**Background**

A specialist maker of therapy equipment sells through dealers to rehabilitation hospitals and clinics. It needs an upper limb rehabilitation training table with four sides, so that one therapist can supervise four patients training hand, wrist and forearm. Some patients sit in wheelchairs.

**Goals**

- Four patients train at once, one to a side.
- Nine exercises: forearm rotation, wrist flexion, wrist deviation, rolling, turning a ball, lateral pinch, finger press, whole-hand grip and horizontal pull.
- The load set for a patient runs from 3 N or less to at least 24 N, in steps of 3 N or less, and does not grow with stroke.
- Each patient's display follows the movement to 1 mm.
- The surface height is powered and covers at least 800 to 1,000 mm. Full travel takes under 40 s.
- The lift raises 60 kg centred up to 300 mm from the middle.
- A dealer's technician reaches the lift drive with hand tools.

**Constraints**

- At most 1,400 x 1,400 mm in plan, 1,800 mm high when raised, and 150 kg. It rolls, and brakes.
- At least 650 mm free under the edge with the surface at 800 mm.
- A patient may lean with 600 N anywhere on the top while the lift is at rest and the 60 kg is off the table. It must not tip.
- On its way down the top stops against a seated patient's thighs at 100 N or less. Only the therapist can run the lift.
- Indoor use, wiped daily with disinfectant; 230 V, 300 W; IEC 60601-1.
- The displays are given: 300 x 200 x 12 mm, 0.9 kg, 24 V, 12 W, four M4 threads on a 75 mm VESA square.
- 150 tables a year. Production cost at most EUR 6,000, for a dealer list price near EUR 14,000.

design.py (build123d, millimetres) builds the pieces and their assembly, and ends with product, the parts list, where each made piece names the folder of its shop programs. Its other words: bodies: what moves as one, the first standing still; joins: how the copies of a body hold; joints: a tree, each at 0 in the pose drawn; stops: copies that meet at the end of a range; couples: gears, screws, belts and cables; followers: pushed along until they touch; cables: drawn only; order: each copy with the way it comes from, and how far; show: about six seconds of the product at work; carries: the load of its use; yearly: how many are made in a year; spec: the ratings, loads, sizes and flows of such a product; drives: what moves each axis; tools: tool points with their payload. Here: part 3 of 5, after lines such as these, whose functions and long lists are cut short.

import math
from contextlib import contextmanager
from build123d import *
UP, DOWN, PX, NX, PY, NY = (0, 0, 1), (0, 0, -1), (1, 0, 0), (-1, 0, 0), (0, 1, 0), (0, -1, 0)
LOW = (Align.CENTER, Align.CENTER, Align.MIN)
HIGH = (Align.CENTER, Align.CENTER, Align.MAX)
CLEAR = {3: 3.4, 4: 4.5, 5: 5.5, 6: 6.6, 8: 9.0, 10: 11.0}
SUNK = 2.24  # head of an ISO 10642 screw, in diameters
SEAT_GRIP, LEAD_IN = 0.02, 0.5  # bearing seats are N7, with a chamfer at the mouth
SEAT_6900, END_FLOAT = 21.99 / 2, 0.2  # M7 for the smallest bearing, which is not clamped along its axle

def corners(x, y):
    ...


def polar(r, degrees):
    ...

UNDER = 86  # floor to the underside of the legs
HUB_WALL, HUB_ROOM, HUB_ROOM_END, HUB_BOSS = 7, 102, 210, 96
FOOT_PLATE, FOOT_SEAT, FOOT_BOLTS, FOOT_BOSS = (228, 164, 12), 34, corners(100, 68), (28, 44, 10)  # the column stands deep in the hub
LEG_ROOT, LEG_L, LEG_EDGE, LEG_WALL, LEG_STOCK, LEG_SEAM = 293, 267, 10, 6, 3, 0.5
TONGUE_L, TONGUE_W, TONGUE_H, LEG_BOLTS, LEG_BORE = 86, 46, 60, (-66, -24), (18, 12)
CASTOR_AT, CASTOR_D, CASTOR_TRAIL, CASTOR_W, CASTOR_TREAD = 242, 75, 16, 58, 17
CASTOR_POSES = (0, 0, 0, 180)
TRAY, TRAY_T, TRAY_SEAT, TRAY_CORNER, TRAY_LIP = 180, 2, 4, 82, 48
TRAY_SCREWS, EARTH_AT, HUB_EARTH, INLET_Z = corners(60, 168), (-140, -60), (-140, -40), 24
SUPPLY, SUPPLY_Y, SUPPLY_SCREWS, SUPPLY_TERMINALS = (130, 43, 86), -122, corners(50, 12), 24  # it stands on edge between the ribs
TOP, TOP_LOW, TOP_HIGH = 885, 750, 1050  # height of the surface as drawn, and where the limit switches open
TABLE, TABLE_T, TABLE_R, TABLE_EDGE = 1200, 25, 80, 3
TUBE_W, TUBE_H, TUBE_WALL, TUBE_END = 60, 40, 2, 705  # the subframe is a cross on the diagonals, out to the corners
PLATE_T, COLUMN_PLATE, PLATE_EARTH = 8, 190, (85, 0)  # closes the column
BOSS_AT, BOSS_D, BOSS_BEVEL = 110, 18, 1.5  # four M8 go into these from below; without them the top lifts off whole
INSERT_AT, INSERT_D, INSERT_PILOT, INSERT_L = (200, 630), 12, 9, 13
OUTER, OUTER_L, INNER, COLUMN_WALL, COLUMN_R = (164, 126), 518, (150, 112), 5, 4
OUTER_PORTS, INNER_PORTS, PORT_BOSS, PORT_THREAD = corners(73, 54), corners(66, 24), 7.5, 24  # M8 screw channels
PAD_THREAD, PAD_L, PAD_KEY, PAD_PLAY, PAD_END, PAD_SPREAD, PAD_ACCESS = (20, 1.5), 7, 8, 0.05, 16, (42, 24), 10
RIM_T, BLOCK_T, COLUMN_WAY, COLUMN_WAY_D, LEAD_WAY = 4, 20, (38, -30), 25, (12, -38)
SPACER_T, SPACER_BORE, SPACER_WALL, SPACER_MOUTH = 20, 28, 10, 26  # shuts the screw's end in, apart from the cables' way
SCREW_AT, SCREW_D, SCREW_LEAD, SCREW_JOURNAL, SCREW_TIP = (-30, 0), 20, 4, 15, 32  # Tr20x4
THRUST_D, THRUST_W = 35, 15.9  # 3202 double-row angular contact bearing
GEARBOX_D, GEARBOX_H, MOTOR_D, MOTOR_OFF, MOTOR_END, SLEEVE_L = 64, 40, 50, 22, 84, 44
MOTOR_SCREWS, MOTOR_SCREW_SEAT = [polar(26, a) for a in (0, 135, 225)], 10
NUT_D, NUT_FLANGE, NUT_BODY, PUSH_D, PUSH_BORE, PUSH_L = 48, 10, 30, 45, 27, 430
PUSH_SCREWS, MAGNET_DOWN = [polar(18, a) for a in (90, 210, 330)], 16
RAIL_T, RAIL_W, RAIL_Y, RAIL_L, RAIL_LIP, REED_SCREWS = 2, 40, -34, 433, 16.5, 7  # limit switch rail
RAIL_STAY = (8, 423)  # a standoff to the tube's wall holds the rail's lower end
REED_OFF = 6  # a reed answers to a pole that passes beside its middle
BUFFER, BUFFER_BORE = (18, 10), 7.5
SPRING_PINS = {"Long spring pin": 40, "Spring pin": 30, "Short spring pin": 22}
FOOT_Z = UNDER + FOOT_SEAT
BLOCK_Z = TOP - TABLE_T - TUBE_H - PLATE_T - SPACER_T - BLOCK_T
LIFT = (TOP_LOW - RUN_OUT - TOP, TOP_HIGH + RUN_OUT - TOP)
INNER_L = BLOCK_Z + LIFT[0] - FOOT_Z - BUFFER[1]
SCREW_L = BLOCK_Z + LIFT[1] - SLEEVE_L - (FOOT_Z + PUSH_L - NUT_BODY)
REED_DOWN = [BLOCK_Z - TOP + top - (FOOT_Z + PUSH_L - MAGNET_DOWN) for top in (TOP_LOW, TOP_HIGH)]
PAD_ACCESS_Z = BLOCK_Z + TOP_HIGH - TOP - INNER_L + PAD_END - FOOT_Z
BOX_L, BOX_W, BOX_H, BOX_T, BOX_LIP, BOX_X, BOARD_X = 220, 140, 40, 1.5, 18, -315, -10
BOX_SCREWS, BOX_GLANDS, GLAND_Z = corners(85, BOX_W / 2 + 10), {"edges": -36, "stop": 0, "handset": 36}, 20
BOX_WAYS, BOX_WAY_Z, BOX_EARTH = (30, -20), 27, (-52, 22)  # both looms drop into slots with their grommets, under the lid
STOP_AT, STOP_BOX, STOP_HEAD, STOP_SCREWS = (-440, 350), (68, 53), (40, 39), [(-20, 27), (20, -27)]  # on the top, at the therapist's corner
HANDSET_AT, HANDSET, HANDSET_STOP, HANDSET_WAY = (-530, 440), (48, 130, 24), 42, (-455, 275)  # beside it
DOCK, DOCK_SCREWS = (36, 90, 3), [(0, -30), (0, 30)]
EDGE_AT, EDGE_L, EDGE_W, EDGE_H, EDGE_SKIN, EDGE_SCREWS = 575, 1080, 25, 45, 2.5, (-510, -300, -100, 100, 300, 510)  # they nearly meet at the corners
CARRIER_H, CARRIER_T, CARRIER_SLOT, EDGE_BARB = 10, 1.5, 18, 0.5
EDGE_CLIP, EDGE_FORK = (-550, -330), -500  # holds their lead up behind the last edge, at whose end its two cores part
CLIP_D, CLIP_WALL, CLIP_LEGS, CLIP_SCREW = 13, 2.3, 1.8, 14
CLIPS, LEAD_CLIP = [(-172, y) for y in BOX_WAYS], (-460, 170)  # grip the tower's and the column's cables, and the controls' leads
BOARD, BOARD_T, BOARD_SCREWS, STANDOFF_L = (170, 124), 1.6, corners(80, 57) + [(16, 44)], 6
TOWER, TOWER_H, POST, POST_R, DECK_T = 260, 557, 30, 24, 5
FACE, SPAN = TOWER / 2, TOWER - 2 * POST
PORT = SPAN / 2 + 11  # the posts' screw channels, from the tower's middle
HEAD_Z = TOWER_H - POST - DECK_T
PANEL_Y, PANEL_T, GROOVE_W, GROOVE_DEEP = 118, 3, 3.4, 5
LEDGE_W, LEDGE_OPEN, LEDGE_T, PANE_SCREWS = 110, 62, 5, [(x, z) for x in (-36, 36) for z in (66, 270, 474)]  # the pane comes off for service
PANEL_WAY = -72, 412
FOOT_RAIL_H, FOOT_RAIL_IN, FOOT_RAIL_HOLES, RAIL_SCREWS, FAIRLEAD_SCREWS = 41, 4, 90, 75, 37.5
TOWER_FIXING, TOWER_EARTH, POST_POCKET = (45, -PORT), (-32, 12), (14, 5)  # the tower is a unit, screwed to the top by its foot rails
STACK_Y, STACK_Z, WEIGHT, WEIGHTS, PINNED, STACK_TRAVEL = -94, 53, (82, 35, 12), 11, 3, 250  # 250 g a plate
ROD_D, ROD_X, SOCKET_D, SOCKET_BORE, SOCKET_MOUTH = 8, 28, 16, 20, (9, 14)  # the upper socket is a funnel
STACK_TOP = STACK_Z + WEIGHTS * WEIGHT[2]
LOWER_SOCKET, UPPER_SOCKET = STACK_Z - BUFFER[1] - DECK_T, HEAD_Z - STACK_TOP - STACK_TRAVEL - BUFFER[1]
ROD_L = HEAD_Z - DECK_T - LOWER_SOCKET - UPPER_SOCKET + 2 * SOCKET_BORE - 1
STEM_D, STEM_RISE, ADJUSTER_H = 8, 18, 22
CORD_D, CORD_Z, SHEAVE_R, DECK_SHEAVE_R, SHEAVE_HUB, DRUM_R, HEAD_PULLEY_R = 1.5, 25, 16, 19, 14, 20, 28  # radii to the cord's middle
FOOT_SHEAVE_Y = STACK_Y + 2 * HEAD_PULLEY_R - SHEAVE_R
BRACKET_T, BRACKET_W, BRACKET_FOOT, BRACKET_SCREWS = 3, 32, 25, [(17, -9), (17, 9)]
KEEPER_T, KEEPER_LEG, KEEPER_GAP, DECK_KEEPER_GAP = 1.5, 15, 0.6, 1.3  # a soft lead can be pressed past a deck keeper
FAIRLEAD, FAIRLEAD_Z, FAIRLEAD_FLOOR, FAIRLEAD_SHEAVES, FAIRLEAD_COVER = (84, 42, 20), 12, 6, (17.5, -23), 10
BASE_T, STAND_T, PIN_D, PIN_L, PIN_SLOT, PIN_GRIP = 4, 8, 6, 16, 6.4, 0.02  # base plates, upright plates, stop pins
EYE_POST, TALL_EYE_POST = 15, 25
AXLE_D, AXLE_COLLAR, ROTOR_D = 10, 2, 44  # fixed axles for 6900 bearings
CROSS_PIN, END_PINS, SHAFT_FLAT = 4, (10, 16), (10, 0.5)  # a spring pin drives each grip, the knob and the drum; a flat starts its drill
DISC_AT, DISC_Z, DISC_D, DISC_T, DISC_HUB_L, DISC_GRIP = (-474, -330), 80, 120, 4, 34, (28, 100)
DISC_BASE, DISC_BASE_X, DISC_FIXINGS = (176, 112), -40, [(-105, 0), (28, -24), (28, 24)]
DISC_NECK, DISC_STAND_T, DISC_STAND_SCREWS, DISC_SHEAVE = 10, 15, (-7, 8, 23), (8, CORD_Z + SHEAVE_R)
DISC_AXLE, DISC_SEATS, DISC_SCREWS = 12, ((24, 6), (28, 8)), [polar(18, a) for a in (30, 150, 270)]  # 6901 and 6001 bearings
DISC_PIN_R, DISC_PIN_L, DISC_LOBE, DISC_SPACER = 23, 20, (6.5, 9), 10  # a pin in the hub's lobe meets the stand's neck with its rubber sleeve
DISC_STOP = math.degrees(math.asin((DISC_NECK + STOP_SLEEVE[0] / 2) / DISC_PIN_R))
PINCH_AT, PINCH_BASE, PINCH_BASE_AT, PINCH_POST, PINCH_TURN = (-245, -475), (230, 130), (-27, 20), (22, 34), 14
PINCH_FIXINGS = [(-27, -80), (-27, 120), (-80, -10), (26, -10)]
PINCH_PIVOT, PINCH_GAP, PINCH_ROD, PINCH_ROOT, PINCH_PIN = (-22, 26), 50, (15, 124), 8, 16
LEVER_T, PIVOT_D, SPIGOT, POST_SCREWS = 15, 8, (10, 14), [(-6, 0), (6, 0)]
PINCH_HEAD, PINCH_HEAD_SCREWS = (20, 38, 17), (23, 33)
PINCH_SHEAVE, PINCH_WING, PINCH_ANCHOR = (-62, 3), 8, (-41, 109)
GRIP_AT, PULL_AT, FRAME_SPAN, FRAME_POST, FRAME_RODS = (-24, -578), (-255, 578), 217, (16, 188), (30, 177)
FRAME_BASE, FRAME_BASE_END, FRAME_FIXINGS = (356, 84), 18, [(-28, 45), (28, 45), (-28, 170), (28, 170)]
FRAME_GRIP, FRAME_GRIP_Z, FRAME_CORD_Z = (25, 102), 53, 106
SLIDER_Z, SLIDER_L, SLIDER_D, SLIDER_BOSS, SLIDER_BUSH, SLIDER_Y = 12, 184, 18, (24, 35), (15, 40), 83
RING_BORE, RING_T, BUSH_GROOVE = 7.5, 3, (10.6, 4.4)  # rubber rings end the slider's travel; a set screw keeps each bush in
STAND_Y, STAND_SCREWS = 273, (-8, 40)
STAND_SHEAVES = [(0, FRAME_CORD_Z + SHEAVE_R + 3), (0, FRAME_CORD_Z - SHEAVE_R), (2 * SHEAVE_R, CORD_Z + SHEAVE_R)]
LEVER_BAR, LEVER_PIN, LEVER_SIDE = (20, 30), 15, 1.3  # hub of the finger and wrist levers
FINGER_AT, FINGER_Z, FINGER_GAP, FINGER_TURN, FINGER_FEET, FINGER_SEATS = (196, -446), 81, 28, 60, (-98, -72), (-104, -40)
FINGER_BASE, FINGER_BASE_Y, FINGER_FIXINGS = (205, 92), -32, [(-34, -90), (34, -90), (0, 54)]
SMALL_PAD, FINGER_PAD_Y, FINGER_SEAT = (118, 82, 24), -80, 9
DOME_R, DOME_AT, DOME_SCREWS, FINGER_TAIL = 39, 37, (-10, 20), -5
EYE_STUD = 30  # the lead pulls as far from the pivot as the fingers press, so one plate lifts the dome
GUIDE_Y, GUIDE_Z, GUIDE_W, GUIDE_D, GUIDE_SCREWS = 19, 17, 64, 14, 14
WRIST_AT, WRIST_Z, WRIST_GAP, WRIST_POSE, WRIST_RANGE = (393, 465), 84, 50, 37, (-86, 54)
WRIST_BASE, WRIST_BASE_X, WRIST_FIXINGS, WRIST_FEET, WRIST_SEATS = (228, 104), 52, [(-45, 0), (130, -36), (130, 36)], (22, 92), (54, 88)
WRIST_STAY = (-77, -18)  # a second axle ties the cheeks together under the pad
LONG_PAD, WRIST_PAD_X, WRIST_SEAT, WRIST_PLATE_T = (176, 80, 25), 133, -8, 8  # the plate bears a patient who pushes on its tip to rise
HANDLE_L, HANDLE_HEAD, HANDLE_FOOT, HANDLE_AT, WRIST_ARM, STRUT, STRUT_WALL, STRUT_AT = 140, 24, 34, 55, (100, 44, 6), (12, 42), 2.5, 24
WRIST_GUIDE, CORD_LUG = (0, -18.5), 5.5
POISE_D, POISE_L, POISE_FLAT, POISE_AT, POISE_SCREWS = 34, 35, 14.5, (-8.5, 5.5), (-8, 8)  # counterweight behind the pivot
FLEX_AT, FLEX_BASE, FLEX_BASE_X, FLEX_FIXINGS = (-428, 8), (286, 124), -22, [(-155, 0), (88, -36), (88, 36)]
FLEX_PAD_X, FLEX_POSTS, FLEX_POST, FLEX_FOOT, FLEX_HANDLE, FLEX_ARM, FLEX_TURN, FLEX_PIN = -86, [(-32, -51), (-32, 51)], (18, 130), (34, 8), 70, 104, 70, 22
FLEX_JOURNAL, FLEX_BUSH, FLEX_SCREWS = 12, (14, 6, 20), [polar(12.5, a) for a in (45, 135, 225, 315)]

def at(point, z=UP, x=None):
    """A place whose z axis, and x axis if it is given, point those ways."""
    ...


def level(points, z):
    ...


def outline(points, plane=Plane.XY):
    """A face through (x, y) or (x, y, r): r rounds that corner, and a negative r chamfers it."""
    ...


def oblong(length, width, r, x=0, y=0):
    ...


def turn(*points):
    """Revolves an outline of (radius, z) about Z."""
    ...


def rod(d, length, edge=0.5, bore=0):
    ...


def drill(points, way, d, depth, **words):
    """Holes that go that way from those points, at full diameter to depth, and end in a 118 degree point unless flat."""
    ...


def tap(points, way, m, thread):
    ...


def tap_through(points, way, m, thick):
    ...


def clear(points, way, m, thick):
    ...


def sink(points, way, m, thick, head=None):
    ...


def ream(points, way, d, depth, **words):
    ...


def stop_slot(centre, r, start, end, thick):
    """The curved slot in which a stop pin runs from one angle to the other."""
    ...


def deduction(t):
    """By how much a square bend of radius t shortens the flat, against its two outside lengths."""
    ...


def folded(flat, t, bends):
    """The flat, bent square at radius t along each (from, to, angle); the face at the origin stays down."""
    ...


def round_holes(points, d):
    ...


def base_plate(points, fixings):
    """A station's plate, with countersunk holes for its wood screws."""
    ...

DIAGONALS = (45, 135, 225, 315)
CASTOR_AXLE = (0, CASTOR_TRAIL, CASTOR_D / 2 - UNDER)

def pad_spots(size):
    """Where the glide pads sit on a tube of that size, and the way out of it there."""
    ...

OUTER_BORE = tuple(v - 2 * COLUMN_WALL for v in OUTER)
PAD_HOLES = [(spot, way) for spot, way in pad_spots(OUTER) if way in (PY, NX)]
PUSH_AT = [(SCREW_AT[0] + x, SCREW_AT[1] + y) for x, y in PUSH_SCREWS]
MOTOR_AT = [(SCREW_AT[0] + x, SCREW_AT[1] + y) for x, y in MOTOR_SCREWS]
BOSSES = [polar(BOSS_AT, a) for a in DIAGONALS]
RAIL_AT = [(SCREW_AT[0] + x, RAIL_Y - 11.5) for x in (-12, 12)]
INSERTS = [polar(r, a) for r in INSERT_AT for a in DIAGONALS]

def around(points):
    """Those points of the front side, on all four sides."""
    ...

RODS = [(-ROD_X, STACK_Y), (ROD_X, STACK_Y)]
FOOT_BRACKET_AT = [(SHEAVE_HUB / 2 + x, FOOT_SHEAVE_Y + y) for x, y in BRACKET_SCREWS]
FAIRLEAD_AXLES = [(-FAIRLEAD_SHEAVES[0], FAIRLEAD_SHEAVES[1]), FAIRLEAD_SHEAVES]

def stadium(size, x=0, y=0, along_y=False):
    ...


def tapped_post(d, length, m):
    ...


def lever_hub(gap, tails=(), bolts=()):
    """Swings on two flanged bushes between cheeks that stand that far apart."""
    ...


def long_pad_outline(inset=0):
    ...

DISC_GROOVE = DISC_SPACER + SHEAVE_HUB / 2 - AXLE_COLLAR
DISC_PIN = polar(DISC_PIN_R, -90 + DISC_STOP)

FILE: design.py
DISC_FEET = [(DISC_STAND_T / 2, y) for y in DISC_STAND_SCREWS]
DISC_AXLE_END = AXLE_COLLAR + DISC_HUB_L + END_FLOAT


def make_disc_base():
    with BuildPart() as base:
        base_plate(stadium(DISC_BASE, DISC_BASE_X), DISC_FIXINGS)
        sink(level(DISC_FEET, 0), UP, 5, BASE_T)
    return base.part


def make_disc_stand():
    n, foot = DISC_NECK, BASE_T - DISC_Z
    with BuildPart() as stand:
        extrude(outline([(-31, foot), (31, foot), (29, -26, 10), (n, -24, 5), (n, n, n), (-n, n, n), (-n, -22, 12), (-17, -42, 24), (-14, -58, 12), (-31, foot + 8, 3)]), DISC_STAND_T)
        ream([(0, 0, 0)], UP, DISC_AXLE, DISC_STAND_T + 1)
        tap_through([(DISC_SHEAVE[0], DISC_SHEAVE[1] - DISC_Z, 0)], UP, 5, DISC_STAND_T)
        tap([(y, foot, x) for x, y in DISC_FEET], PY, 5, 13.5)
    return stand.part


def make_disc_axle():
    """Its spigot is pressed right through the stand, and takes the moment of a patient who leans on the grip"""
    r, back = DISC_AXLE / 2, END_FLOAT - DISC_STAND_T
    with BuildPart() as axle:
        turn((0, back), (r + 0.015, back, -0.5), (r + 0.015, 0), (7.5, 0), (7.5, AXLE_COLLAR), (r, AXLE_COLLAR), (r, DISC_AXLE_END, -0.5), (0, DISC_AXLE_END))
        tap([(0, 0, back)], UP, 5, 8.5)
        tap([(0, 0, DISC_AXLE_END)], DOWN, 5, 8.5)
    return axle.part


def disc_hub_blank():
    r, length, flange, groove = ROTOR_D / 2, DISC_HUB_L, DISC_PIN_R + DISC_LOBE[0] + 0.5, (DISC_LOBE[1], DISC_GROOVE + 4)
    (near, near_w), (far, far_w) = (((size - SEAT_GRIP / 2) / 2, width) for size, width in DISC_SEATS)
    with BuildPart() as hub:
        turn((10, near_w), (near, near_w), (near, 0, -LEAD_IN), (flange, 0), (flange, groove[0]), (DRUM_R - 1, groove[0]), (DRUM_R - 1, groove[1]), (r, groove[1]), (r, length, -0.4),
             (far, length, -LEAD_IN), (far, length - far_w), (10, length - far_w))
    return hub.part


def disc_lobe():
    """The hub's inner end: round, and drawn out to the stop pin."""
    r, way = ROTOR_D / 2, DISC_STOP - 90
    spread = math.degrees(math.acos((r - DISC_LOBE[0]) / DISC_PIN_R))
    with BuildSketch() as lobe:
        Circle(r)
        add(outline([(0, 0), polar(r, way - spread), (*polar(r / math.cos(math.radians(spread)), way), DISC_LOBE[0]), polar(r, way + spread)]))
    return lobe.face()


def make_disc_hub():
    with BuildPart() as hub:
        add(disc_hub_blank())
        extrude(disc_lobe(), DISC_HUB_L, mode=Mode.INTERSECT)
        ream([(*DISC_PIN, 0)], UP, PIN_D - PIN_GRIP, DISC_LOBE[1] + 1)
        tap(level(DISC_SCREWS, DISC_HUB_L), DOWN, 3, 10)
        tap([(0, DRUM_R - 1, DISC_GROOVE)], NY, 3, 4.4)  # the lead's anchor
    return hub.part


def make_disc():
    with BuildPart() as disc:
        rod(DISC_D, DISC_T, 0, 16)
        clear(level(DISC_SCREWS, DISC_T), DOWN, 3, DISC_T)
    return disc.part


DISC_FLUTES, DISC_FLUTE = [polar(DISC_GRIP[0] / 2 + 1.5, 60 * k) for k in range(6)], (8, 22)


def disc_grip_blank():
    r, length = DISC_GRIP[0] / 2, DISC_GRIP[1]
    with BuildPart() as grip:
        turn((0, 0), (ROTOR_D / 2, 0, -0.4), (ROTOR_D / 2, 4, -0.4), (r, 4), (r, length, -1.5), (0, length))
        drill([(0, 0, 0)], UP, 14, 5)  # room for the axle's screw
        clear(level(DISC_SCREWS, 0), UP, 3, 4)
    return grip.part


def make_disc_grip():
    with BuildPart() as grip:
        add(disc_grip_blank())
        with Locations(*level(DISC_FLUTES, DISC_GRIP[1])):
            Cylinder(DISC_FLUTE[0] / 2, DISC_FLUTE[1], align=HIGH, mode=Mode.SUBTRACT)
    return grip.part


# ================================================================ lateral pinch
PINCH_FIXED = PINCH_PIVOT[0] + PINCH_GAP / 2
PINCH_ROD_Z = 1 + LEVER_T / 2  # above the pinch plate


def make_pinch_base():
    with BuildPart() as base:
        base_plate(stadium(PINCH_BASE, *PINCH_BASE_AT, along_y=True), PINCH_FIXINGS)
        sink(level(POST_SCREWS + [PINCH_ANCHOR], 0), UP, 4, BASE_T)
    return base.part


def make_pinch_post():
    with BuildPart() as post:
        rod(*PINCH_POST)
        tap(level(POST_SCREWS, 0), UP, 4, 10)
        tap(level(POST_SCREWS, PINCH_POST[1]), DOWN, 4, 10)
    return post.part


def make_pinch_plate():
    with BuildPart() as plate:
        extrude(outline([(13, -14, 12), (13, 48, 5), (-46, 38, 6), (-46, 12, 6), (-13, 10, 6), (-13, -14, 12)]), STAND_T)
        stop_slot(PINCH_PIVOT, PINCH_PIN, 180, 180 + PINCH_TURN, STAND_T)
        sink(level(POST_SCREWS, STAND_T), DOWN, 4, STAND_T)
        sink([(PINCH_FIXED, PINCH_ROOT + y, 0) for y in PINCH_HEAD_SCREWS], UP, 4, STAND_T)
        ream([(*PINCH_PIVOT, 0)], UP, PIVOT_D, STAND_T + 1)
    return plate.part


def make_pinch_head():
    with BuildPart() as head:
        with Locations((0, PINCH_HEAD[1] / 2, 0)):
            Box(*PINCH_HEAD, align=LOW)
        ream([(0, 0, PINCH_ROD_Z)], PY, SPIGOT[0], SPIGOT[1] + 0.3)
        tap([(0, y, 0) for y in PINCH_HEAD_SCREWS], UP, 4, 9)
    return head.part


def make_pinch_lever():
    x, y = -PINCH_GAP / 2, PINCH_ROOT - PINCH_PIVOT[1]
    tip, low = (v - PINCH_WING for v in PINCH_SHEAVE)
    with BuildPart() as lever:
        extrude(outline([(x - 9, y, 2), (x + 9, y, 2), (x + 14, -11, 4), (11, -11, 11), (11, 11, 11), (tip, 11, PINCH_WING), (tip, low, PINCH_WING), (x - 9, low, 5)]), LEVER_T)
        ream([(0, 0, LEVER_T)], DOWN, 10, LEVER_T + 1)
        ream([(x, y, LEVER_T / 2)], PY, SPIGOT[0], SPIGOT[1] + 0.3)
        ream([(-PINCH_PIN, 0, 0)], UP, PIN_D - PIN_GRIP, LEVER_T + 1)
        tap_through([(*PINCH_SHEAVE, 0)], UP, 5, LEVER_T)
    return lever.part


def make_pinch_rod():
    r, length, s = PINCH_ROD[0] / 2, PINCH_ROD[1], SPIGOT[0] / 2 - 0.025
    with BuildPart() as jaw:
        turn((0, -SPIGOT[1]), (s, -SPIGOT[1], -0.5), (s, 0), (r, 0, -0.4), (r, length, r - 1), (0, length))
    return jaw.part


def make_pinch_pivot():
    """Pressed up through the plate as far as its head"""
    seat, journal, top = PIVOT_D / 2 + 0.015, PIVOT_D / 2 - 0.015, LEVER_T + 2.2
    with BuildPart() as pivot:
        turn((0, -STAND_T - 3), (6, -STAND_T - 3, -0.5), (6, -STAND_T), (seat, -STAND_T), (seat, -0.3), (journal, 0), (journal, top, -0.3), (0, top))
        tap([(0, 0, top)], DOWN, 5, 8.5)
    return pivot.part


# ================================================================ rod frame (whole-hand grip, horizontal pull)
FRAME_FEET = [(0, 0), (0, FRAME_SPAN)]
STAND_FEET = [(SHEAVE_HUB / 2 + STAND_T / 2, STAND_Y + y) for y in STAND_SCREWS]


def make_frame_base():
    with BuildPart() as base:
        base_plate(stadium(FRAME_BASE, 0, FRAME_BASE[0] / 2 - FRAME_BASE_END, along_y=True), FRAME_FIXINGS)
        sink(level(FRAME_FEET, 0), UP, 5, BASE_T)
        sink(level(STAND_FEET, 0), UP, 4, BASE_T)
    return base.part


def make_frame_post():
    d, length = FRAME_POST
    with BuildPart() as post:
        rod(d, length, 1)
        tap([(0, 0, 0)], UP, 5, 12)
        ream([(0, -d / 2, z - BASE_T) for z in FRAME_RODS], PY, ROD_D + 0.05, d + 1)
        drill([(0, -d / 2, FRAME_CORD_Z - BASE_T)], PY, 6, d + 1)
        tap_through([(-d / 2, 0, z - BASE_T) for z in FRAME_RODS], PX, 4, 4.6)
    return post.part


def make_frame_rod():
    with BuildPart() as guide:
        rod(ROD_D, FRAME_SPAN + FRAME_POST[0])
    return guide.part


def make_frame_grip():
    with BuildPart() as grip:
        rod(*FRAME_GRIP, 1.5, FRAME_POST[0] + 0.1)
    return grip.part


def make_slider():
    (boss, high), r = SLIDER_BOSS, SLIDER_D / 2
    with BuildPart() as slider:
        turn((0, 0), (boss / 2, 0, -1), (boss / 2, high), (r, high + 8), (r, SLIDER_L - high - 8), (boss / 2, SLIDER_L - high), (boss / 2, SLIDER_L, -1), (0, SLIDER_L))
        ream([(0, boss / 2, z - SLIDER_Z) for z in FRAME_RODS], NY, 12, boss + 1)
        tap([(0, 0, 0)], UP, 4, 15)
        tap([(0, 0, SLIDER_L)], DOWN, 4, 15)
        tap([(0, r, FRAME_CORD_Z - SLIDER_Z)], NY, 4, 10)
    return slider.part


def make_slider_bush():
    d, length = SLIDER_BUSH
    bore, root, (near, far) = ROD_D / 2 + 0.15, BUSH_GROOVE[0] / 2, (-(SLIDER_BOSS[0] + s * BUSH_GROOVE[1]) / 2 for s in (1, -1))
    with BuildPart() as bush:
        turn((bore, -SLIDER_BOSS[0]), (6.04, -SLIDER_BOSS[0], -0.5), (6.04, near), (root, near), (root, far), (6.04, far), (6.04, 0), (d / 2, 0), (d / 2, length, -0.5), (bore, length))
    return bush.part


def make_sheave_stand():
    top = STAND_SHEAVES[0][1] + 9
    with BuildPart() as stand:
        extrude(outline([(-16, BASE_T), (50, BASE_T), (42, 48, 14), (9, 66, 30), (8, top, 7.5), (-8, top, 7.5), (-9, 60, 100)]), STAND_T)
        tap_through(level(STAND_SHEAVES, 0), UP, 5, STAND_T)
        tap([(y, BASE_T, STAND_T / 2) for y in STAND_SCREWS], PY, 4, 9)
    return stand.part


# ================================================================ finger station
def cheek_spots(gap, along):
    return [(s * (gap + STAND_T) / 2, v) for s in (-1, 1) for v in along]

def make_finger_base():
    with BuildPart() as base:
        base_plate(stadium(FINGER_BASE, 0, FINGER_BASE_Y, along_y=True), FINGER_FIXINGS)
        sink(level(cheek_spots(FINGER_GAP, FINGER_FEET), 0), UP, 4, BASE_T)
        tap_through([(x, GUIDE_Y, BASE_T) for x in (-GUIDE_SCREWS, GUIDE_SCREWS)], DOWN, 4, BASE_T)
    return base.part


def make_finger_cheek():
    foot, top = BASE_T - FINGER_Z, FINGER_SEAT
    with BuildPart() as cheek:
        extrude(outline([(-106, foot), (-64, foot), (-62, -56, 20), (-42, -26, 14), (9, -25, 9), (9, top, 8), (-114, top), (-106, -40, 60)]), STAND_T)
        extrude(outline([(-96, foot + 16, 4), (-73, foot + 16, 4), (-71, -52, 10), (-48, -8, 5), (-101, -8, 5)]), STAND_T, mode=Mode.SUBTRACT)
        stop_slot((0, 0), LEVER_PIN, -90 - FINGER_TURN, -90, STAND_T)
        clear([(0, 0, STAND_T)], DOWN, 5, STAND_T)
        tap([(x, foot, STAND_T / 2) for x in FINGER_FEET], PY, 4, 9)
        tap([(x, top, STAND_T / 2) for x in FINGER_SEATS], NY, 4, 9)
    return cheek.part


def make_finger_pad_plate():
    with BuildPart() as plate:
        extrude(outline(oblong(SMALL_PAD[1] - 4, SMALL_PAD[0] - 4, 14, y=FINGER_PAD_Y)), BASE_T)
        sink(level(cheek_spots(FINGER_GAP, FINGER_SEATS), BASE_T), DOWN, 4, BASE_T)
    return plate.part


def make_finger_hub():
    return lever_hub(FINGER_GAP, [FINGER_TAIL])


def make_finger_axle():
    return tapped_post(PIVOT_D, FINGER_GAP, 5)


def make_dome_arm():
    half = FINGER_GAP / 2 - 2
    with BuildPart() as arm:
        extrude(outline([(-10, -half, 2), (DOME_AT + DOME_R - 6, -half, half), (DOME_AT + DOME_R - 6, half, half), (-10, half, 2)]), BASE_T)
        sink([(0, y, BASE_T) for y in (-FINGER_GAP / 5, FINGER_GAP / 5)], DOWN, 4, BASE_T)
        sink([(DOME_AT + x, 0, 0) for x in DOME_SCREWS], UP, 4, BASE_T)
    return arm.part


def make_dome():
    with BuildPart() as dome:
        turn((0, 0), (DOME_R, 0), (DOME_R, DOME_R + 1, DOME_R - 1), (0, DOME_R + 1))
        tap([(x, 0, 0) for x in DOME_SCREWS], UP, 4, 11)
    return dome.part


def guide_bracket_flat():
    less, half = deduction(BRACKET_T), 11
    pivot = GUIDE_W / 2 + GUIDE_Z - less
    with BuildSketch() as flat:
        SlotCenterToCenter(2 * pivot, 2 * half)
        round_holes([(-pivot, 0), (pivot, 0)], CLEAR[5])
        round_holes([(-GUIDE_SCREWS, 0), (GUIDE_SCREWS, 0)], CLEAR[4])
    return flat.face(), BRACKET_T, [((s * (GUIDE_W - less) / 2, -half), (s * (GUIDE_W - less) / 2, half), 90) for s in (-1, 1)]


def make_guide_bracket():
    with BuildPart() as bracket:
        add(folded(*guide_bracket_flat()))
    return bracket.part


def make_guide_roller():
    with BuildPart() as roller:
        rod(GUIDE_D, GUIDE_W - 2 * BRACKET_T - 1, 0.5, 5.2)
    return roller.part


# ================================================================ wrist deviation lever
def make_wrist_base():
    with BuildPart() as base:
        base_plate(stadium(WRIST_BASE, WRIST_BASE_X), WRIST_FIXINGS)
        sink([(v, u, 0) for u, v in cheek_spots(WRIST_GAP, WRIST_FEET)] + [(*WRIST_GUIDE, 0)], UP, 4, BASE_T)
    return base.part


def make_wrist_cheek():
    """x points from the pad toward the handle."""
    foot, top = BASE_T - WRIST_Z, WRIST_SEAT
    with BuildPart() as cheek:
        extrude(outline([(-108, foot), (-8, foot), (-8, foot + 8, 3), (-32, -26, 4), (24, -26, 22), (24, 10, 8), (-10, 10, 6), (-22, top, 8), (-98, top), (-98, top - 14, 4), (-70, -27, 5), (-108, foot + 8, 3)]), STAND_T)
        extrude(outline([(-92, foot + 15, 2), (-21, foot + 15, 2), (-47, -22, 6)]), STAND_T, mode=Mode.SUBTRACT)
        stop_slot((0, 0), LEVER_PIN, *(WRIST_POSE - 90 + a for a in WRIST_RANGE), STAND_T)
        clear(level([(0, 0), WRIST_STAY], STAND_T), DOWN, 5, STAND_T)
        tap([(-x, foot, STAND_T / 2) for x in WRIST_FEET], PY, 4, 9)
        tap([(-x, top, STAND_T / 2) for x in WRIST_SEATS], NY, 4, 9.5)
    return cheek.part


def make_wrist_pad_plate():
    with BuildPart() as plate:
        extrude(Pos(WRIST_PAD_X, 0) * outline(long_pad_outline(2)), WRIST_PLATE_T)
        sink([(v, u, WRIST_PLATE_T) for u, v in cheek_spots(WRIST_GAP, WRIST_SEATS)], DOWN, 4, WRIST_PLATE_T)
    return plate.part


def make_wrist_hub():
    return lever_hub(WRIST_GAP, bolts=[(POISE_AT[0], POISE_AT[1] + z) for z in POISE_SCREWS])


def make_counterweight():
    with BuildPart() as weight:
        Cylinder(POISE_D / 2, POISE_L)
        split(bisect_by=Plane.YZ.offset(POISE_FLAT), keep=Keep.BOTTOM)
        tap([(POISE_FLAT, 0, z) for z in POISE_SCREWS], NX, 4, 8)
    return weight.part


def make_wrist_axle():
    return tapped_post(PIVOT_D, WRIST_GAP, 5)


def make_wrist_arm():
    length, half, thick = WRIST_ARM[0], WRIST_ARM[1] / 2, WRIST_ARM[2]
    with BuildPart() as arm:
        extrude(outline([(-10, -half, 3), (length, -half, half), (length, half, half), (-10, half, 3)]), thick)
        sink([(0, y, thick) for y in (-WRIST_GAP / 5, WRIST_GAP / 5)], DOWN, 4, thick)
        clear([(STRUT_AT, 0, thick), (HANDLE_AT, 0, thick)], DOWN, 6, thick)
    return arm.part


def make_wrist_strut():
    with BuildPart() as strut:
        rod(*STRUT, 0, STRUT[0] - 2 * STRUT_WALL)
    return strut.part


def make_cord_arm():
    tip = CORD_LUG - WRIST_GUIDE[1]
    with BuildPart() as arm:
        extrude(outline([(-CORD_LUG, -12, 12), (HANDLE_AT + 12, -12, 12), (HANDLE_AT + 12, 12, 12), (CORD_LUG, 12, 2), (CORD_LUG, tip, CORD_LUG), (-CORD_LUG, tip, CORD_LUG)]), BASE_T)
        clear([(STRUT_AT, 0, BASE_T), (HANDLE_AT, 0, BASE_T)], DOWN, 6, BASE_T)
        drill([(0, -WRIST_GUIDE[1], 0)], UP, 3, BASE_T + 1, sink=5)  # the lead is knotted through here
    return arm.part


# ================================================================ wrist flexion arm
def make_flexion_base():
    with BuildPart() as base:
        base_plate(stadium(FLEX_BASE, FLEX_BASE_X), FLEX_FIXINGS)
        stop_slot((0, 0), FLEX_PIN, -FLEX_TURN, FLEX_TURN, BASE_T)
        sink(level(FLEX_POSTS, 0), UP, 5, BASE_T)
        sink(level(FLEX_SCREWS, 0), UP, 4, BASE_T)
    return base.part


def make_wrist_post():
    d, length = FLEX_POST
    with BuildPart() as post:
        turn((0, 0), (d / 2, 0, -0.5), (d / 2, length, 6), (0, length))
        tap([(0, 0, 0)], UP, 5, 12)
    return post.part


def make_flexion_pivot():
    (d, high), r = FLEX_FOOT, FLEX_JOURNAL / 2 - 0.015
    with BuildPart() as pivot:
        turn((0, 0), (d / 2, 0, -0.5), (d / 2, high, -0.5), (r, high, 0.6), (r, high + LEVER_T + 2.2, -0.3), (0, high + LEVER_T + 2.2))
        tap_through(level(FLEX_SCREWS, 0), UP, 4, high)
        tap([(0, 0, high + LEVER_T + 2.2)], DOWN, 5, 8.5)
    return pivot.part


def make_flexion_arm():
    with BuildPart() as arm:
        extrude(outline([(-14, -13, 12), (FLEX_HANDLE, -22, 60), (FLEX_ARM, -16, 12), (FLEX_ARM, 16, 12), (FLEX_HANDLE, 22, 60), (-14, 13, 12)]), LEVER_T)
        ream([(0, 0, LEVER_T)], DOWN, FLEX_BUSH[0], LEVER_T + 1)
        ream([(FLEX_PIN, 0, LEVER_T)], DOWN, PIN_D - PIN_GRIP, LEVER_T + 1)
        clear([(FLEX_HANDLE, 0, LEVER_T)], DOWN, 6, LEVER_T)
        tap([(FLEX_ARM, 0, LEVER_T / 2)], NX, 4, 9)
    return arm.part


# ================================================================ standard parts
CAP_HEADS = {3: 5.5, 4: 7, 5: 8.5, 6: 10, 8: 13, 10: 16}
BUTTON_HEADS = {3: 5.7, 4: 7.6, 5: 9.5, 6: 10.5, 8: 14}
KEYS = {3: 2, 4: 2.5, 5: 3, 6: 4, 8: 5, 10: 8}
NUTS = {4: (7, 3.2, 5), 5: (8, 4.7, 6.2), 6: (10, 5.2, 7), 12: (18, 10.8, 14.4)}


def socket_screw(m, length, head, top):
    with BuildPart() as screw:
        turn((0, -length), (m / 2, -length, -0.1 * m), *head, (0, top))
        with BuildSketch(Plane.XY.offset(top)):
            RegularPolygon(KEYS[m] / 2 if len(head) > 1 else m / 4, 6, major_radius=False)
        extrude(amount=-0.4 * m, mode=Mode.SUBTRACT)
    return screw.part


def make_cap_screw(m, length):
    return socket_screw(m, length, [(m / 2, 0), (CAP_HEADS[m] / 2, 0), (CAP_HEADS[m] / 2, m, -0.1 * m)], m)


def make_button_screw(m, length):
    r = BUTTON_HEADS[m] / 2
    return socket_screw(m, length, [(m / 2, 0), (r, 0), (r, 0.1 * m), (0.8 * r, 0.37 * m), (0.45 * r, 0.55 * m)], 0.55 * m)


def make_sunk_screw(m, length):
    return socket_screw(m, length, [(m / 2, (1 - SUNK) * m / 2), (SUNK * m / 2, 0)], 0)


def make_set_screw(m, length):
    return socket_screw(m, length, [(m / 2, 0)], 0)


def make_wood_screw(d, length):
    with BuildPart() as screw:
        turn((0, -length), (0.15, -length), (d / 2, 1.2 * d - length), (d / 2, -d / 2), (d, 0), (0, 0))
        for size in ((d, 0.8), (0.8, d)):
            Box(*size, 1.2, align=HIGH, mode=Mode.SUBTRACT)
    return screw.part


def make_tapping_screw(d, length):
    with BuildPart() as screw:
        turn((0, -length), (0.15, -length), (d / 2, d - length), (d / 2, 0), (0.95 * d, 0), (0.95 * d, 0.7 * d, 1.8), (0, 0.7 * d))
    return screw.part


def make_nut(m, lock=False):
    flats, high, locking = NUTS[m]
    with BuildPart() as nut:
        with BuildSketch():
            RegularPolygon(flats / 2, 6, major_radius=False)
        extrude(amount=high)
        if lock:
            Cylinder(0.44 * flats, locking, align=LOW)
        Cylinder(m / 2, 2 * m, align=LOW, mode=Mode.SUBTRACT)
    return nut.part


def make_dome_nut():
    with BuildPart() as nut:
        with BuildSketch():
            RegularPolygon(4, 6, major_radius=False)
        extrude(amount=4)
        turn((0, 4), (3.8, 4), (3.8, 10, 3.7), (0, 10))
        Cylinder(2.5, 6.2, align=LOW, mode=Mode.SUBTRACT)
    return nut.part


def make_ring(bore, d, thick, edge=0):
    """Washers, spacers, spring pins; solid pins and magnets have no bore."""
    with BuildPart() as ring:
        rod(d, thick, edge, bore)
    return ring.part


def make_spring_pin(name):
    return make_ring(2.4, CROSS_PIN, SPRING_PINS[name], 0.3)


def make_bearing_ring(bore, d, width, outer):
    race = bore + 0.32 * (d - bore)
    inside, outside = (race + 0.6, d) if outer else (bore, race)
    with BuildPart() as ring:
        turn(*[(x / 2, z, -0.3 * (x in (bore, d))) for x, z in ((inside, 0), (outside, 0), (outside, width), (inside, width))])
    return ring.part


def make_standoff(m, flats, length):
    with BuildPart() as standoff:
        with BuildSketch():
            RegularPolygon(flats / 2, 6, major_radius=False)
            Circle(m / 2, mode=Mode.SUBTRACT)
        extrude(amount=length)
    return standoff.part


def make_eye_stud():
    with BuildPart() as stud:
        with BuildSketch():
            RegularPolygon(3.5, 6, major_radius=False)
        extrude(amount=EYE_STUD)
        Cylinder(2, 6, align=HIGH)
        with Locations((0, 0, EYE_STUD)):
            Cylinder(2, 8, align=HIGH, mode=Mode.SUBTRACT)
    return stud.part


def make_flanged_bush():
    with BuildPart() as bush:
        turn((4.02, 1), (7.5, 1), (7.5, 0), (5.02, 0), (5.02, -4.5, -0.4), (4.02, -4.5))
    return bush.part


def make_flexion_bush():
    bore, (d, length, flange) = FLEX_JOURNAL / 2 + 0.01, FLEX_BUSH
    with BuildPart() as bush:
        turn((bore, 1, 0.9), (flange / 2, 1), (flange / 2, 0), (d / 2 + 0.02, 0), (d / 2 + 0.02, -length, -0.4), (bore, -length))
    return bush.part


def make_stop_ring():
    with BuildPart() as ring:
        Torus((RING_BORE + RING_T) / 2, RING_T / 2)
    return ring.part


def make_cord_eye():
    with BuildPart() as eye:
        turn((0, -6), (2, -6, -0.4), (2, 0), (4, 0), (4, 2), (1.5, 3), (0, 3))
        with Locations(at((0, 0, 7), PY)):
            Torus(4.5, 1.4)
    return eye.part


def make_wood_insert():
    with BuildPart() as insert:
        turn((3, 0), (INSERT_D / 2, 0), (INSERT_D / 2, -INSERT_L, -1), (3, -INSERT_L))
    return insert.part


# ================================================================ assembly: each copy's place, body and step
PLACES, BODIES, JOINS, JOINTS, STOPS, COUPLES, FOLLOWERS, CABLES = {}, {"base": []}, [], [], [], [], [], []
ORDER, BENCH = [], []
FLOOR, DECK = Location(), Pos(0, 0, TOP)
SIDES = [DECK * Rot(0, 0, 90 * k) for k in range(4)]  # front, right, back, left
KEPT = SHEAVE_HUB / 2 + KEEPER_T  # from the middle of a sheave to the outside of its keeper


def point(frame, p=(0, 0, 0)):
    return [round(v, 3) for v in (frame * Pos(*p)).position]


def way_of(frame, way):
    return [round(v, 5) for v in (frame * Pos(*way)).position - frame.position]


def note(piece, body, place):
    PLACES.setdefault(piece, []).append(place)
    name = f"{piece}-{len(PLACES[piece])}"
    BODIES.setdefault(body, []).append(name)
    return name


def step(names, way, travel):
    (BENCH[-1] if BENCH else ORDER).append({"put": names, "from": way, "travel": travel})


def fit(piece, body, *places, way=UP, travel=30, join=None):
    """Puts copies in, from that way of their own; join: (the copy that holds them, how)."""
    names, ways = [note(piece, body, place) for place in places], [way_of(place, way) for place in places]
    for w in [w for k, w in enumerate(ways) if w not in ways[:k]]:
        step([name for name, own in zip(names, ways) if own == w], w, travel)
    JOINS.extend([name, *join] for name in names if join)
    return names[0]


def unit(place, *parts, way=UP, travel=30):
    """Puts in the (piece, body) parts of one bought unit."""
    names = [note(piece, body, place) for piece, body in parts]
    step(names, way_of(place, way), travel)
    return names


def screws(kind, body, frame, points, way=UP, sunk=0):
    """Screws whose heads lie at those points, on that side, and that far in from the outside."""
    return fit(kind, body, *[frame * at(p, way) for p in points], travel=float(kind.split("x")[-1].split(",")[0]) + 2 + sunk)


@contextmanager
def bench(name, way=UP, travel=60):
    """What is fitted in here is built aside first, and then put in as one."""
    BENCH.append([])
    yield
    ORDER.append({"group": name, "steps": BENCH.pop()})
    step(["@" + name], list(way), travel)


def joint(name, kind, on, frame, axis=UP, span=None, **words):
    """A joint whose moving body has the same name."""
    JOINTS.append({"name": name, "type": kind, "on": on, "moves": name, "at": point(frame), "axis": way_of(frame, axis), **({"range": [round(v, 1) for v in span]} if span else {}), **words})


def stops(name, span, first, second=None):
    STOPS.extend({"joint": name, "at": round(end, 1), "between": list(pair)} for end, pair in zip(span, (first, second or first)))


def sheave(name, place, kind="Sheave", on="table"):
    joint(name, "hinge", on, place)
    return unit(place, (kind + " hub", on), (kind, name))[1]


def keeper(axle, angle, body="table"):
    """Lays a keeper over the sheave there, with its fingers 45 degrees to each side of that angle."""
    fit("Sheave keeper", body, axle * Rot(0, 0, angle + 45) * at((0, 0, KEPT), DOWN, PX), way=DOWN, travel=16)


def bearing(size, place, inner, outer, way=UP, travel=30, *, seat):
    names = unit(place, (f"Bearing {size} inner ring", inner), (f"Bearing {size} outer ring", outer), way=way, travel=travel)
    JOINS.append([names[1], seat, "press"])


def bushes(body, frame, low, high, lever, kind="Flanged bush"):
    fit(kind, body, frame * at((0, 0, low), DOWN), frame * at((0, 0, high)), travel=8, join=(lever, "press"))


# ---------------------------------------------------------------- base
HUB = Pos(0, 0, UNDER)
fit("Hub", "base", HUB)
for k, (angle, swivel) in enumerate(zip(DIAGONALS, CASTOR_POSES), 1):
    leg = HUB * Rot(0, 0, angle) * Pos(LEG_ROOT, 0, 0)
    fit("Leg", "base", leg, way=DOWN, travel=110)
    screws("Cap screw M10x70", "base", leg, [(x, 0, LEG_BORE[1]) for x in LEG_BOLTS], DOWN)
    castor = Pos(*polar(LEG_ROOT + CASTOR_AT, angle), UNDER) * Rot(0, 0, swivel)  # its stem is set with thread lock
    parts = [note("Castor stem", "base", castor), note("Castor fork", f"castor {k}", castor)]
    parts += [note("Castor wheel", f"wheel {k}", castor * at(CASTOR_AXLE, PX))]
    parts += [note("Castor tyre", f"wheel {k}", castor * Pos(CASTOR_AXLE) * at((side[0] * (CASTOR_W / 2 - CASTOR_TREAD), 0, 0), side)) for side in (NX, PX)]
    step(parts, list(DOWN), 30)
    joint(f"castor {k}", "hinge", "base", castor)
    joint(f"wheel {k}", "hinge", f"castor {k}", castor * Pos(CASTOR_AXLE), PX)

# ---------------------------------------------------------------- lifting column
COLUMN = Rot(0, 0, 180)  # its cables leave toward the control box
BLOCK = COLUMN * Pos(0, 0, BLOCK_Z)
SPINDLE, PUSH = BLOCK * Pos(*SCREW_AT), COLUMN * Pos(*SCREW_AT, FOOT_Z)
RAIL = SPINDLE * at((0, RAIL_Y - RAIL_LIP + 6, 0), DOWN, NX)
STAY = SPINDLE * at((RAIL_STAY[0], RAIL_Y - RAIL_T, -RAIL_STAY[1]), NY)
FOOT = COLUMN * Pos(0, 0, FOOT_Z - FOOT_PLATE[2])
with bench("column", DOWN, BLOCK_Z):
    inner = fit("Inner tube", "table", BLOCK * Pos(0, 0, -INNER_L))
    with bench("lift drive", UP, BLOCK_Z - FOOT_Z + 10):
        block = fit("Head block", "table", BLOCK)
        bearing(3202, SPINDLE, "lift screw", "table", DOWN, seat=block)
        motor = unit(SPINDLE, ("Lift motor", "table"), ("Lift motor output", "lift screw"), way=DOWN)
        screws("Cap screw M5x20, thread lock", "table", BLOCK, level(MOTOR_AT, MOTOR_SCREW_SEAT))
        with bench("lead screw", DOWN, 80):
            lead = [note("Lead screw", "lift screw", SPINDLE), note("Lead nut", "base", PUSH * Pos(0, 0, PUSH_L))]
            step(lead, list(UP), 30)
            fit("Key", "lift screw", SPINDLE * Pos(7, 0, -GEARBOX_H / 2), way=PX, travel=8, join=(lead[0], "press"))
            washer = fit("Stop washer", "lift screw", SPINDLE * at((0, 0, -SLEEVE_L - SCREW_L), DOWN))
            screws("Cap screw M8x16, thread lock", "lift screw", SPINDLE, [(0, 0, -SLEEVE_L - SCREW_L - 2)], DOWN)
            push = fit("Push tube", "base", PUSH, way=DOWN, travel=220)
            fit("Magnet", "base", PUSH * at((0, 3 - PUSH_D / 2, PUSH_L - MAGNET_DOWN), NY), join=(push, "glue"))
            fit("Shoulder screw", "base", *[PUSH * Pos(*p, PUSH_L) for p in PUSH_SCREWS], travel=22)  # with thread lock
            JOINS.append([lead[1], push, "rests"])
        fit("Cable gland", "table", BLOCK * at((*LEAD_WAY, 0), DOWN))
        fit("Lock nut M12", "lift screw", SPINDLE * Pos(0, 0, THRUST_W))
        with bench("limit switches", DOWN):
            fit("Switch rail", "table", RAIL)
            fit("Rail stay", "table", STAY)
            screws("Button screw M4x8, thread lock", "table", STAY, [(0, 0, -RAIL_T)], DOWN)
            for down in REED_DOWN:
                reed = RAIL * at((REED_OFF, RAIL_LIP - 6, down), PY)
                fit("Limit switch", "table", reed)
                screws("Button screw M3x8", "table", reed, [(x, 0, 4) for x in (-REED_SCREWS, REED_SCREWS)])
        screws("Button screw M4x10, thread lock", "table", BLOCK, level(RAIL_AT, -RAIL_T), DOWN)
    screws("Sunk screw M4x12, thread lock", "table", STAY, [(0, 0, EYE_POST + COLUMN_WALL)])
    for spot, way in pad_spots([v - 2 * (PAD_PLAY + PAD_L) for v in OUTER_BORE]):
        fit("Glide pad", "table", BLOCK * at((*spot, PAD_END - INNER_L), way), travel=10)
    outer = fit("Outer tube", "base", Pos(0, 0, FOOT_Z), way=DOWN, travel=OUTER_L + 10)
    for spot, way in pad_spots([v + 2 * PAD_PLAY for v in INNER]):
        fit("Glide pad", "base", at((*spot, FOOT_Z + OUTER_L - PAD_END), way), travel=10)
    fit("Wiper rim", "base", Pos(0, 0, FOOT_Z + OUTER_L), travel=200)
    fit("Washer M8", "base", *[Pos(*p, FOOT_Z + OUTER_L + RIM_T) for p in OUTER_PORTS])
    screws("Button screw M8x16, thread lock", "base", FLOOR, level(OUTER_PORTS, FOOT_Z + OUTER_L + RIM_T + 1.6))
    with bench("column foot", DOWN):
        foot = fit("Foot plate", "base", FOOT)
        fit("Cable gland", "base", FOOT * Pos(*COLUMN_WAY, FOOT_PLATE[2]))
        buffer = fit("Buffer", "base", *[Pos(x, y, FOOT_Z) for x, y in INNER_PORTS[::2]], join=(foot, "glue"))
    screws("Sunk screw M8x30, thread lock", "base", FOOT, level(OUTER_PORTS, 0), DOWN)
    screws("Sunk screw M5x20, thread lock", "base", FOOT, level(PUSH_AT, 0), DOWN)
screws("Cap screw M10x30", "base", FOOT, level(FOOT_BOLTS, 0), DOWN)
fit("Hole cap", "base", *[at((*spot, FOOT_Z + PAD_ACCESS_Z), way) for spot, way in PAD_HOLES], travel=8, join=(outer, "press"))
PLATE = BLOCK * Pos(0, 0, BLOCK_T + SPACER_T)
fit("Head spacer", "table", BLOCK * Pos(0, 0, BLOCK_T))
fit("Column plate", "table", PLATE)
screws("Sunk screw M8x70, thread lock", "table", PLATE, level(INNER_PORTS, PLATE_T))
screws("Button screw M4x6, thread lock", "table", PLATE, [(*PLATE_EARTH, PLATE_T)])  # earths the inner tube and the subframe
JOINTS.append({"name": "lift", "type": "slide", "on": "base", "moves": "table", "at": point(SPINDLE), "axis": UP, "range": LIFT})
joint("lift screw", "hinge", "table", SPINDLE)
stops("lift", LIFT, (inner, buffer), (washer, lead[1]))
COUPLES.append({"follows": "lift screw", "drive": "lift", "ratio": 360 / SCREW_LEAD, "between": lead, "unit": True})

TRAY_PLACE = HUB * Pos(0, 0, TRAY_SEAT - TRAY_T)
screws("Button screw M4x6, thread lock", "base", HUB, [(*HUB_EARTH, HUB_BOSS)], DOWN)  # the hub's own earth
with bench("mains tray", DOWN):
    tray = fit("Supply tray", "base", TRAY_PLACE)
    fit("Power supply", "base", TRAY_PLACE * Pos(0, SUPPLY_Y, TRAY_T))
    screws("Button screw M4x6, thread lock", "base", TRAY_PLACE, [(x, SUPPLY_Y + y, 0) for x, y in SUPPLY_SCREWS], DOWN)
    fit("Mains inlet", "base", TRAY_PLACE * at((-TRAY, 0, INLET_Z), NX), join=(tray, "snap"))
    screws("Button screw M4x12", "base", TRAY_PLACE, [(*EARTH_AT, 0)], DOWN)  # earth stud
    fit("Lock nut M4", "base", TRAY_PLACE * Pos(*EARTH_AT, TRAY_T))
screws("Button screw M6x12", "base", TRAY_PLACE, level(TRAY_SCREWS, 0), DOWN)

# ---------------------------------------------------------------- subframe (MIG welded), tabletop and control box
TUBES = DECK * Pos(0, 0, -TABLE_T - TUBE_H / 2)
CROSS = [TUBES * Rot(0, 0, a) for a in DIAGONALS]
with bench("subframe"):
    through = fit("Long tube", "table", CROSS[0])
    butted = [fit("Cross tube", "table", arm, way=PX, join=(through, "weld")) for arm in CROSS[1::2]]
    arms = list(zip(CROSS, (through, butted[0], through, butted[1])))
    for arm, tube in arms:
        fit("Frame boss", "table", arm * Pos(BOSS_AT, 0, -TUBE_H / 2), travel=TUBE_H + 2, join=(tube, "weld"))
fit("Washer M8", "table", *[PLATE * at((*p, 0), DOWN) for p in BOSSES])
screws("Cap screw M8x30, thread lock", "table", PLATE, level(BOSSES, -1.6), DOWN)
for arm, tube in arms:
    fit("Tube plug", "table", arm * at((TUBE_END, 0, 0), PX), join=(tube, "press"))
with bench("tabletop"):
    top = fit("Tabletop", "table", DECK)
    fit("Wood insert", "table", *[DECK * at((*p, -TABLE_T), DOWN) for p in INSERTS], travel=15)
fit("Washer M6", "table", *[TUBES * at((*p, TUBE_H / 2 - TUBE_WALL), DOWN) for p in INSERTS], travel=TUBE_H)
screws("Cap screw M6x16, thread lock", "table", TUBES, level(INSERTS, TUBE_H / 2 - TUBE_WALL - 1.6), DOWN, TUBE_H)

for spot, way in [(spot, PY) for spot in CLIPS] + [(LEAD_CLIP, PX), (EDGE_CLIP, PX)]:
    clip = DECK * at((*spot, -TABLE_T), DOWN, way)
    fit("Cable clip", "table", clip)
    screws("Tapping screw 4.2x16", "table", clip, [(CLIP_SCREW, 0, CLIP_LEGS)])
BOX = DECK * Pos(BOX_X, 0, -TABLE_T - BOX_T - BOX_H)
BOARD_PLACE = BOX * Pos(BOARD_X, 0, BOX_T + STANDOFF_L)
BOX_STUD = BOX * at((BOX_L / 2, *BOX_EARTH), PX)
with bench("control box", DOWN):
    fit("Control box", "table", BOX)
    for y in BOX_GLANDS.values():
        fit("Cable gland", "table", BOX * at((-BOX_L / 2, y, GLAND_Z), NX))
        fit("Gland nut", "table", BOX * at((BOX_T - BOX_L / 2, y, GLAND_Z), PX))
    screws("Button screw M4x12", "table", BOX_STUD, [(0, 0, 0)])  # earth stud
    fit("Lock nut M4", "table", BOX_STUD * at((0, 0, -BOX_T), DOWN))
    fit("Board standoff", "table", *[BOARD_PLACE * Pos(x, y, -STANDOFF_L) for x, y in BOARD_SCREWS])
    screws("Button screw M3x4", "table", BOARD_PLACE, level(BOARD_SCREWS, -STANDOFF_L - BOX_T), DOWN)
    fit("Control board", "table", BOARD_PLACE, travel=50)
    screws("Button screw M3x4", "table", BOARD_PLACE, level(BOARD_SCREWS, BOARD_T))
    fit("Box grommet", "table", *[BOX * at((BOX_L / 2, y, BOX_WAY_Z), PX, UP) for y in BOX_WAYS], way=PX)
    fit("Box lid", "table", BOX * Pos(0, 0, BOX_H))
screws("Tapping screw 4.2x19", "table", BOX, level(BOX_SCREWS, BOX_H - BOX_T), DOWN)
EDGES = [side * at((0, -EDGE_AT, -TABLE_T), DOWN) for side in SIDES]
for edge in EDGES:
    carrier = fit("Edge carrier", "table", edge)
    screws("Tapping screw 4.2x16", "table", edge, [(x, 0, CARRIER_T) for x in EDGE_SCREWS])
    fit("Safety edge", "table", edge, travel=10, join=(carrier, "snap"))
STOP = DECK * Pos(*STOP_AT)
step([note("Emergency stop box", "table", STOP), note("Emergency stop head", "table", STOP * Pos(0, 0, STOP_BOX[1]))], list(UP), 30)
fit("Large washer", "table", *[STOP * at((*p, -TABLE_T), DOWN) for p in STOP_SCREWS])
screws("Button screw M4x35", "table", STOP, level(STOP_SCREWS, -TABLE_T - 1), DOWN)
DOCK_PLACE = DECK * Pos(*HANDSET_AT)
HANDSET_PLACE = DOCK_PLACE * Pos(0, 0, DOCK[2])  # the therapist takes it off, with its own stop, and stands where all knees are in sight
dock = fit("Handset dock", "table", DOCK_PLACE)
screws("Wood screw 4x20", "table", DOCK_PLACE, level(DOCK_SCREWS, DOCK[2]))
handset = [note("Handset", "table", HANDSET_PLACE), note("Handset stop", "table", HANDSET_PLACE * Pos(0, HANDSET_STOP, HANDSET[2]))]
step(handset, list(UP), 30)
JOINS.append([handset[0], dock, "magnet"])

# ---------------------------------------------------------------- tower and weight stacks
FAIRLEAD_PLACE = Pos(0, -FACE, FAIRLEAD_Z)
CORNERS = [side * Pos(SPAN / 2, SPAN / 2) for side in SIDES]
with bench("tower floor"):
    fit("Tower floor", "table", DECK)
    screws("Button screw M4x6, thread lock", "table", DECK, [(*TOWER_EARTH, DECK_T)])  # the tower's earth
    for k, side in enumerate(SIDES, 1):
        housing = side * FAIRLEAD_PLACE
        with bench(f"foot rail {k}"):
            fit("Foot rail", "table", side * at((0, -SPAN / 2, DECK_T), NX, NY))
            fit("Fairlead", "table", housing, way=NY)
            screws("Cap screw M4x35", "table", housing, [(x, POST - FOOT_RAIL_IN, FAIRLEAD[2] / 2 + 2) for x in (-FAIRLEAD_SCREWS, FAIRLEAD_SCREWS)], PY)
            for hand, axle in zip(("left", "right"), FAIRLEAD_AXLES):
                sheave(f"fairlead {k} {hand}", housing * Pos(*axle, FAIRLEAD_FLOOR + SHEAVE_HUB / 2))
            fit("Fairlead cover", "table", housing * Pos(0, 0, FAIRLEAD[2]))
            screws("Sunk screw M5x30, thread lock", "table", housing, level(FAIRLEAD_AXLES, FAIRLEAD[2] + FAIRLEAD_COVER))
        screws("Sunk screw M4x12", "table", side, [(x, -PORT, 0) for x in (-RAIL_SCREWS, RAIL_SCREWS)], DOWN)
        with bench(f"foot sheave {k}"):
            fit("Sheave bracket", "table", side * Pos(SHEAVE_HUB / 2 + 12, FOOT_SHEAVE_Y, DECK_T))
            axle = side * at((0, FOOT_SHEAVE_Y, CORD_Z + SHEAVE_R), NX)
            sheave(f"foot sheave {k}", axle)
            keeper(axle, 45)
            screws("Button screw M5x30", "table", axle, [(0, 0, KEPT)])
            fit("Lock nut M5", "table", axle * at((0, 0, -SHEAVE_HUB / 2 - BRACKET_T), DOWN))
        screws("Sunk screw M4x8, thread lock", "table", side, level(FOOT_BRACKET_AT, 0), DOWN)
    fit("Lower socket", "table", *[DECK * Pos(*p, DECK_T) for p in around(RODS)])
    screws("Sunk screw M5x12, thread lock", "table", DECK, level(around(RODS), 0), DOWN)
    fit("Tower post", "table", *[corner * Pos(0, 0, DECK_T) for corner in CORNERS[:3]], travel=60)
    fit("Peg post", "table", CORNERS[3] * Pos(0, 0, DECK_T), travel=60)
    screws("Button screw M6x20, thread lock", "table", DECK, level(corners(PORT, PORT), 0), DOWN)
for side in SIDES:
    fit("Large washer M6", "table", side * at((*TOWER_FIXING, -TABLE_T), DOWN), travel=EDGE_H + 10)
    screws("Cap screw M6x45, thread lock", "table", side, [(*TOWER_FIXING, -TABLE_T - 1.6)], DOWN, EDGE_H + 10)

PINNED_PLATES = []

for k, side in enumerate(SIDES, 1):
    stack = f"stack {k}"
    rods = [fit("Guide rod", "table", side * Pos(*p, DECK_T + LOWER_SOCKET - SOCKET_BORE)) for p in RODS]
    rests_on = low = [fit("Buffer", "table", side * Pos(*p, STACK_Z - BUFFER[1]), travel=ROD_L, join=(guide, "press")) for p, guide in zip(RODS, rods)]
    for n in range(WEIGHTS):
        place, body = side * Pos(0, STACK_Y, STACK_Z + n * WEIGHT[2]), stack if n >= WEIGHTS - PINNED else "table"
        with bench(f"weight {k}.{n + 1}", UP, ROD_L):
            weight = fit("Weight" if n < WEIGHTS - 1 else "Top weight", body, place)
            fit("Weight bush", body, *[place * Pos(x, 0, WEIGHT[2] - 10) for x, _ in RODS], travel=14, join=(weight, "press"))
            if n == WEIGHTS - 1:
                stem = fit("Selector stem", stack, side * Pos(0, STACK_Y, STACK_Z), way=DOWN)
                fit("Spring pin", stack, place * at((0, -15, WEIGHT[2] / 2), PY), way=DOWN, travel=35, join=(weight, "press"))
                with bench(f"adjuster {k}"):
                    fit("Cord adjuster", stack, place * Pos(0, 0, WEIGHT[2] + STEM_RISE))
                    fit("Nut M5", stack, place * Pos(0, 0, WEIGHT[2] + STEM_RISE), way=DOWN)
        if n == WEIGHTS - PINNED:
            PINNED_PLATES.append(weight)
            landing = (weight, rests_on[0])
        elif n < WEIGHTS - 1:
            JOINS.extend([weight, under, "rests"] for under in rests_on)
        rests_on = [weight]
    high = [fit("Buffer", "table", side * Pos(*p, STACK_TOP + STACK_TRAVEL), travel=50, join=(guide, "press")) for p, guide in zip(RODS, rods)]
    pane = side * at((0, -PANEL_Y, 0), NY, PX)
    with bench(f"panel {k}", UP, HEAD_Z):
        panel = fit("Panel", "table", pane)
        fit("Pane ledge", "table", pane * Pos(0, 0, -LEDGE_T), way=DOWN, join=(panel, "glue"))
        fit("Grommet", "table", pane * Pos(*PANEL_WAY, PANEL_T), travel=8, join=(panel, "snap"))
    joint(stack, "slide", "table", side * Pos(0, STACK_Y, STACK_TOP), UP, (0, STACK_TRAVEL))
    stops(stack, (0, STACK_TRAVEL), landing, (weight, high[0]))

HEAD = DECK * Pos(0, 0, HEAD_Z)
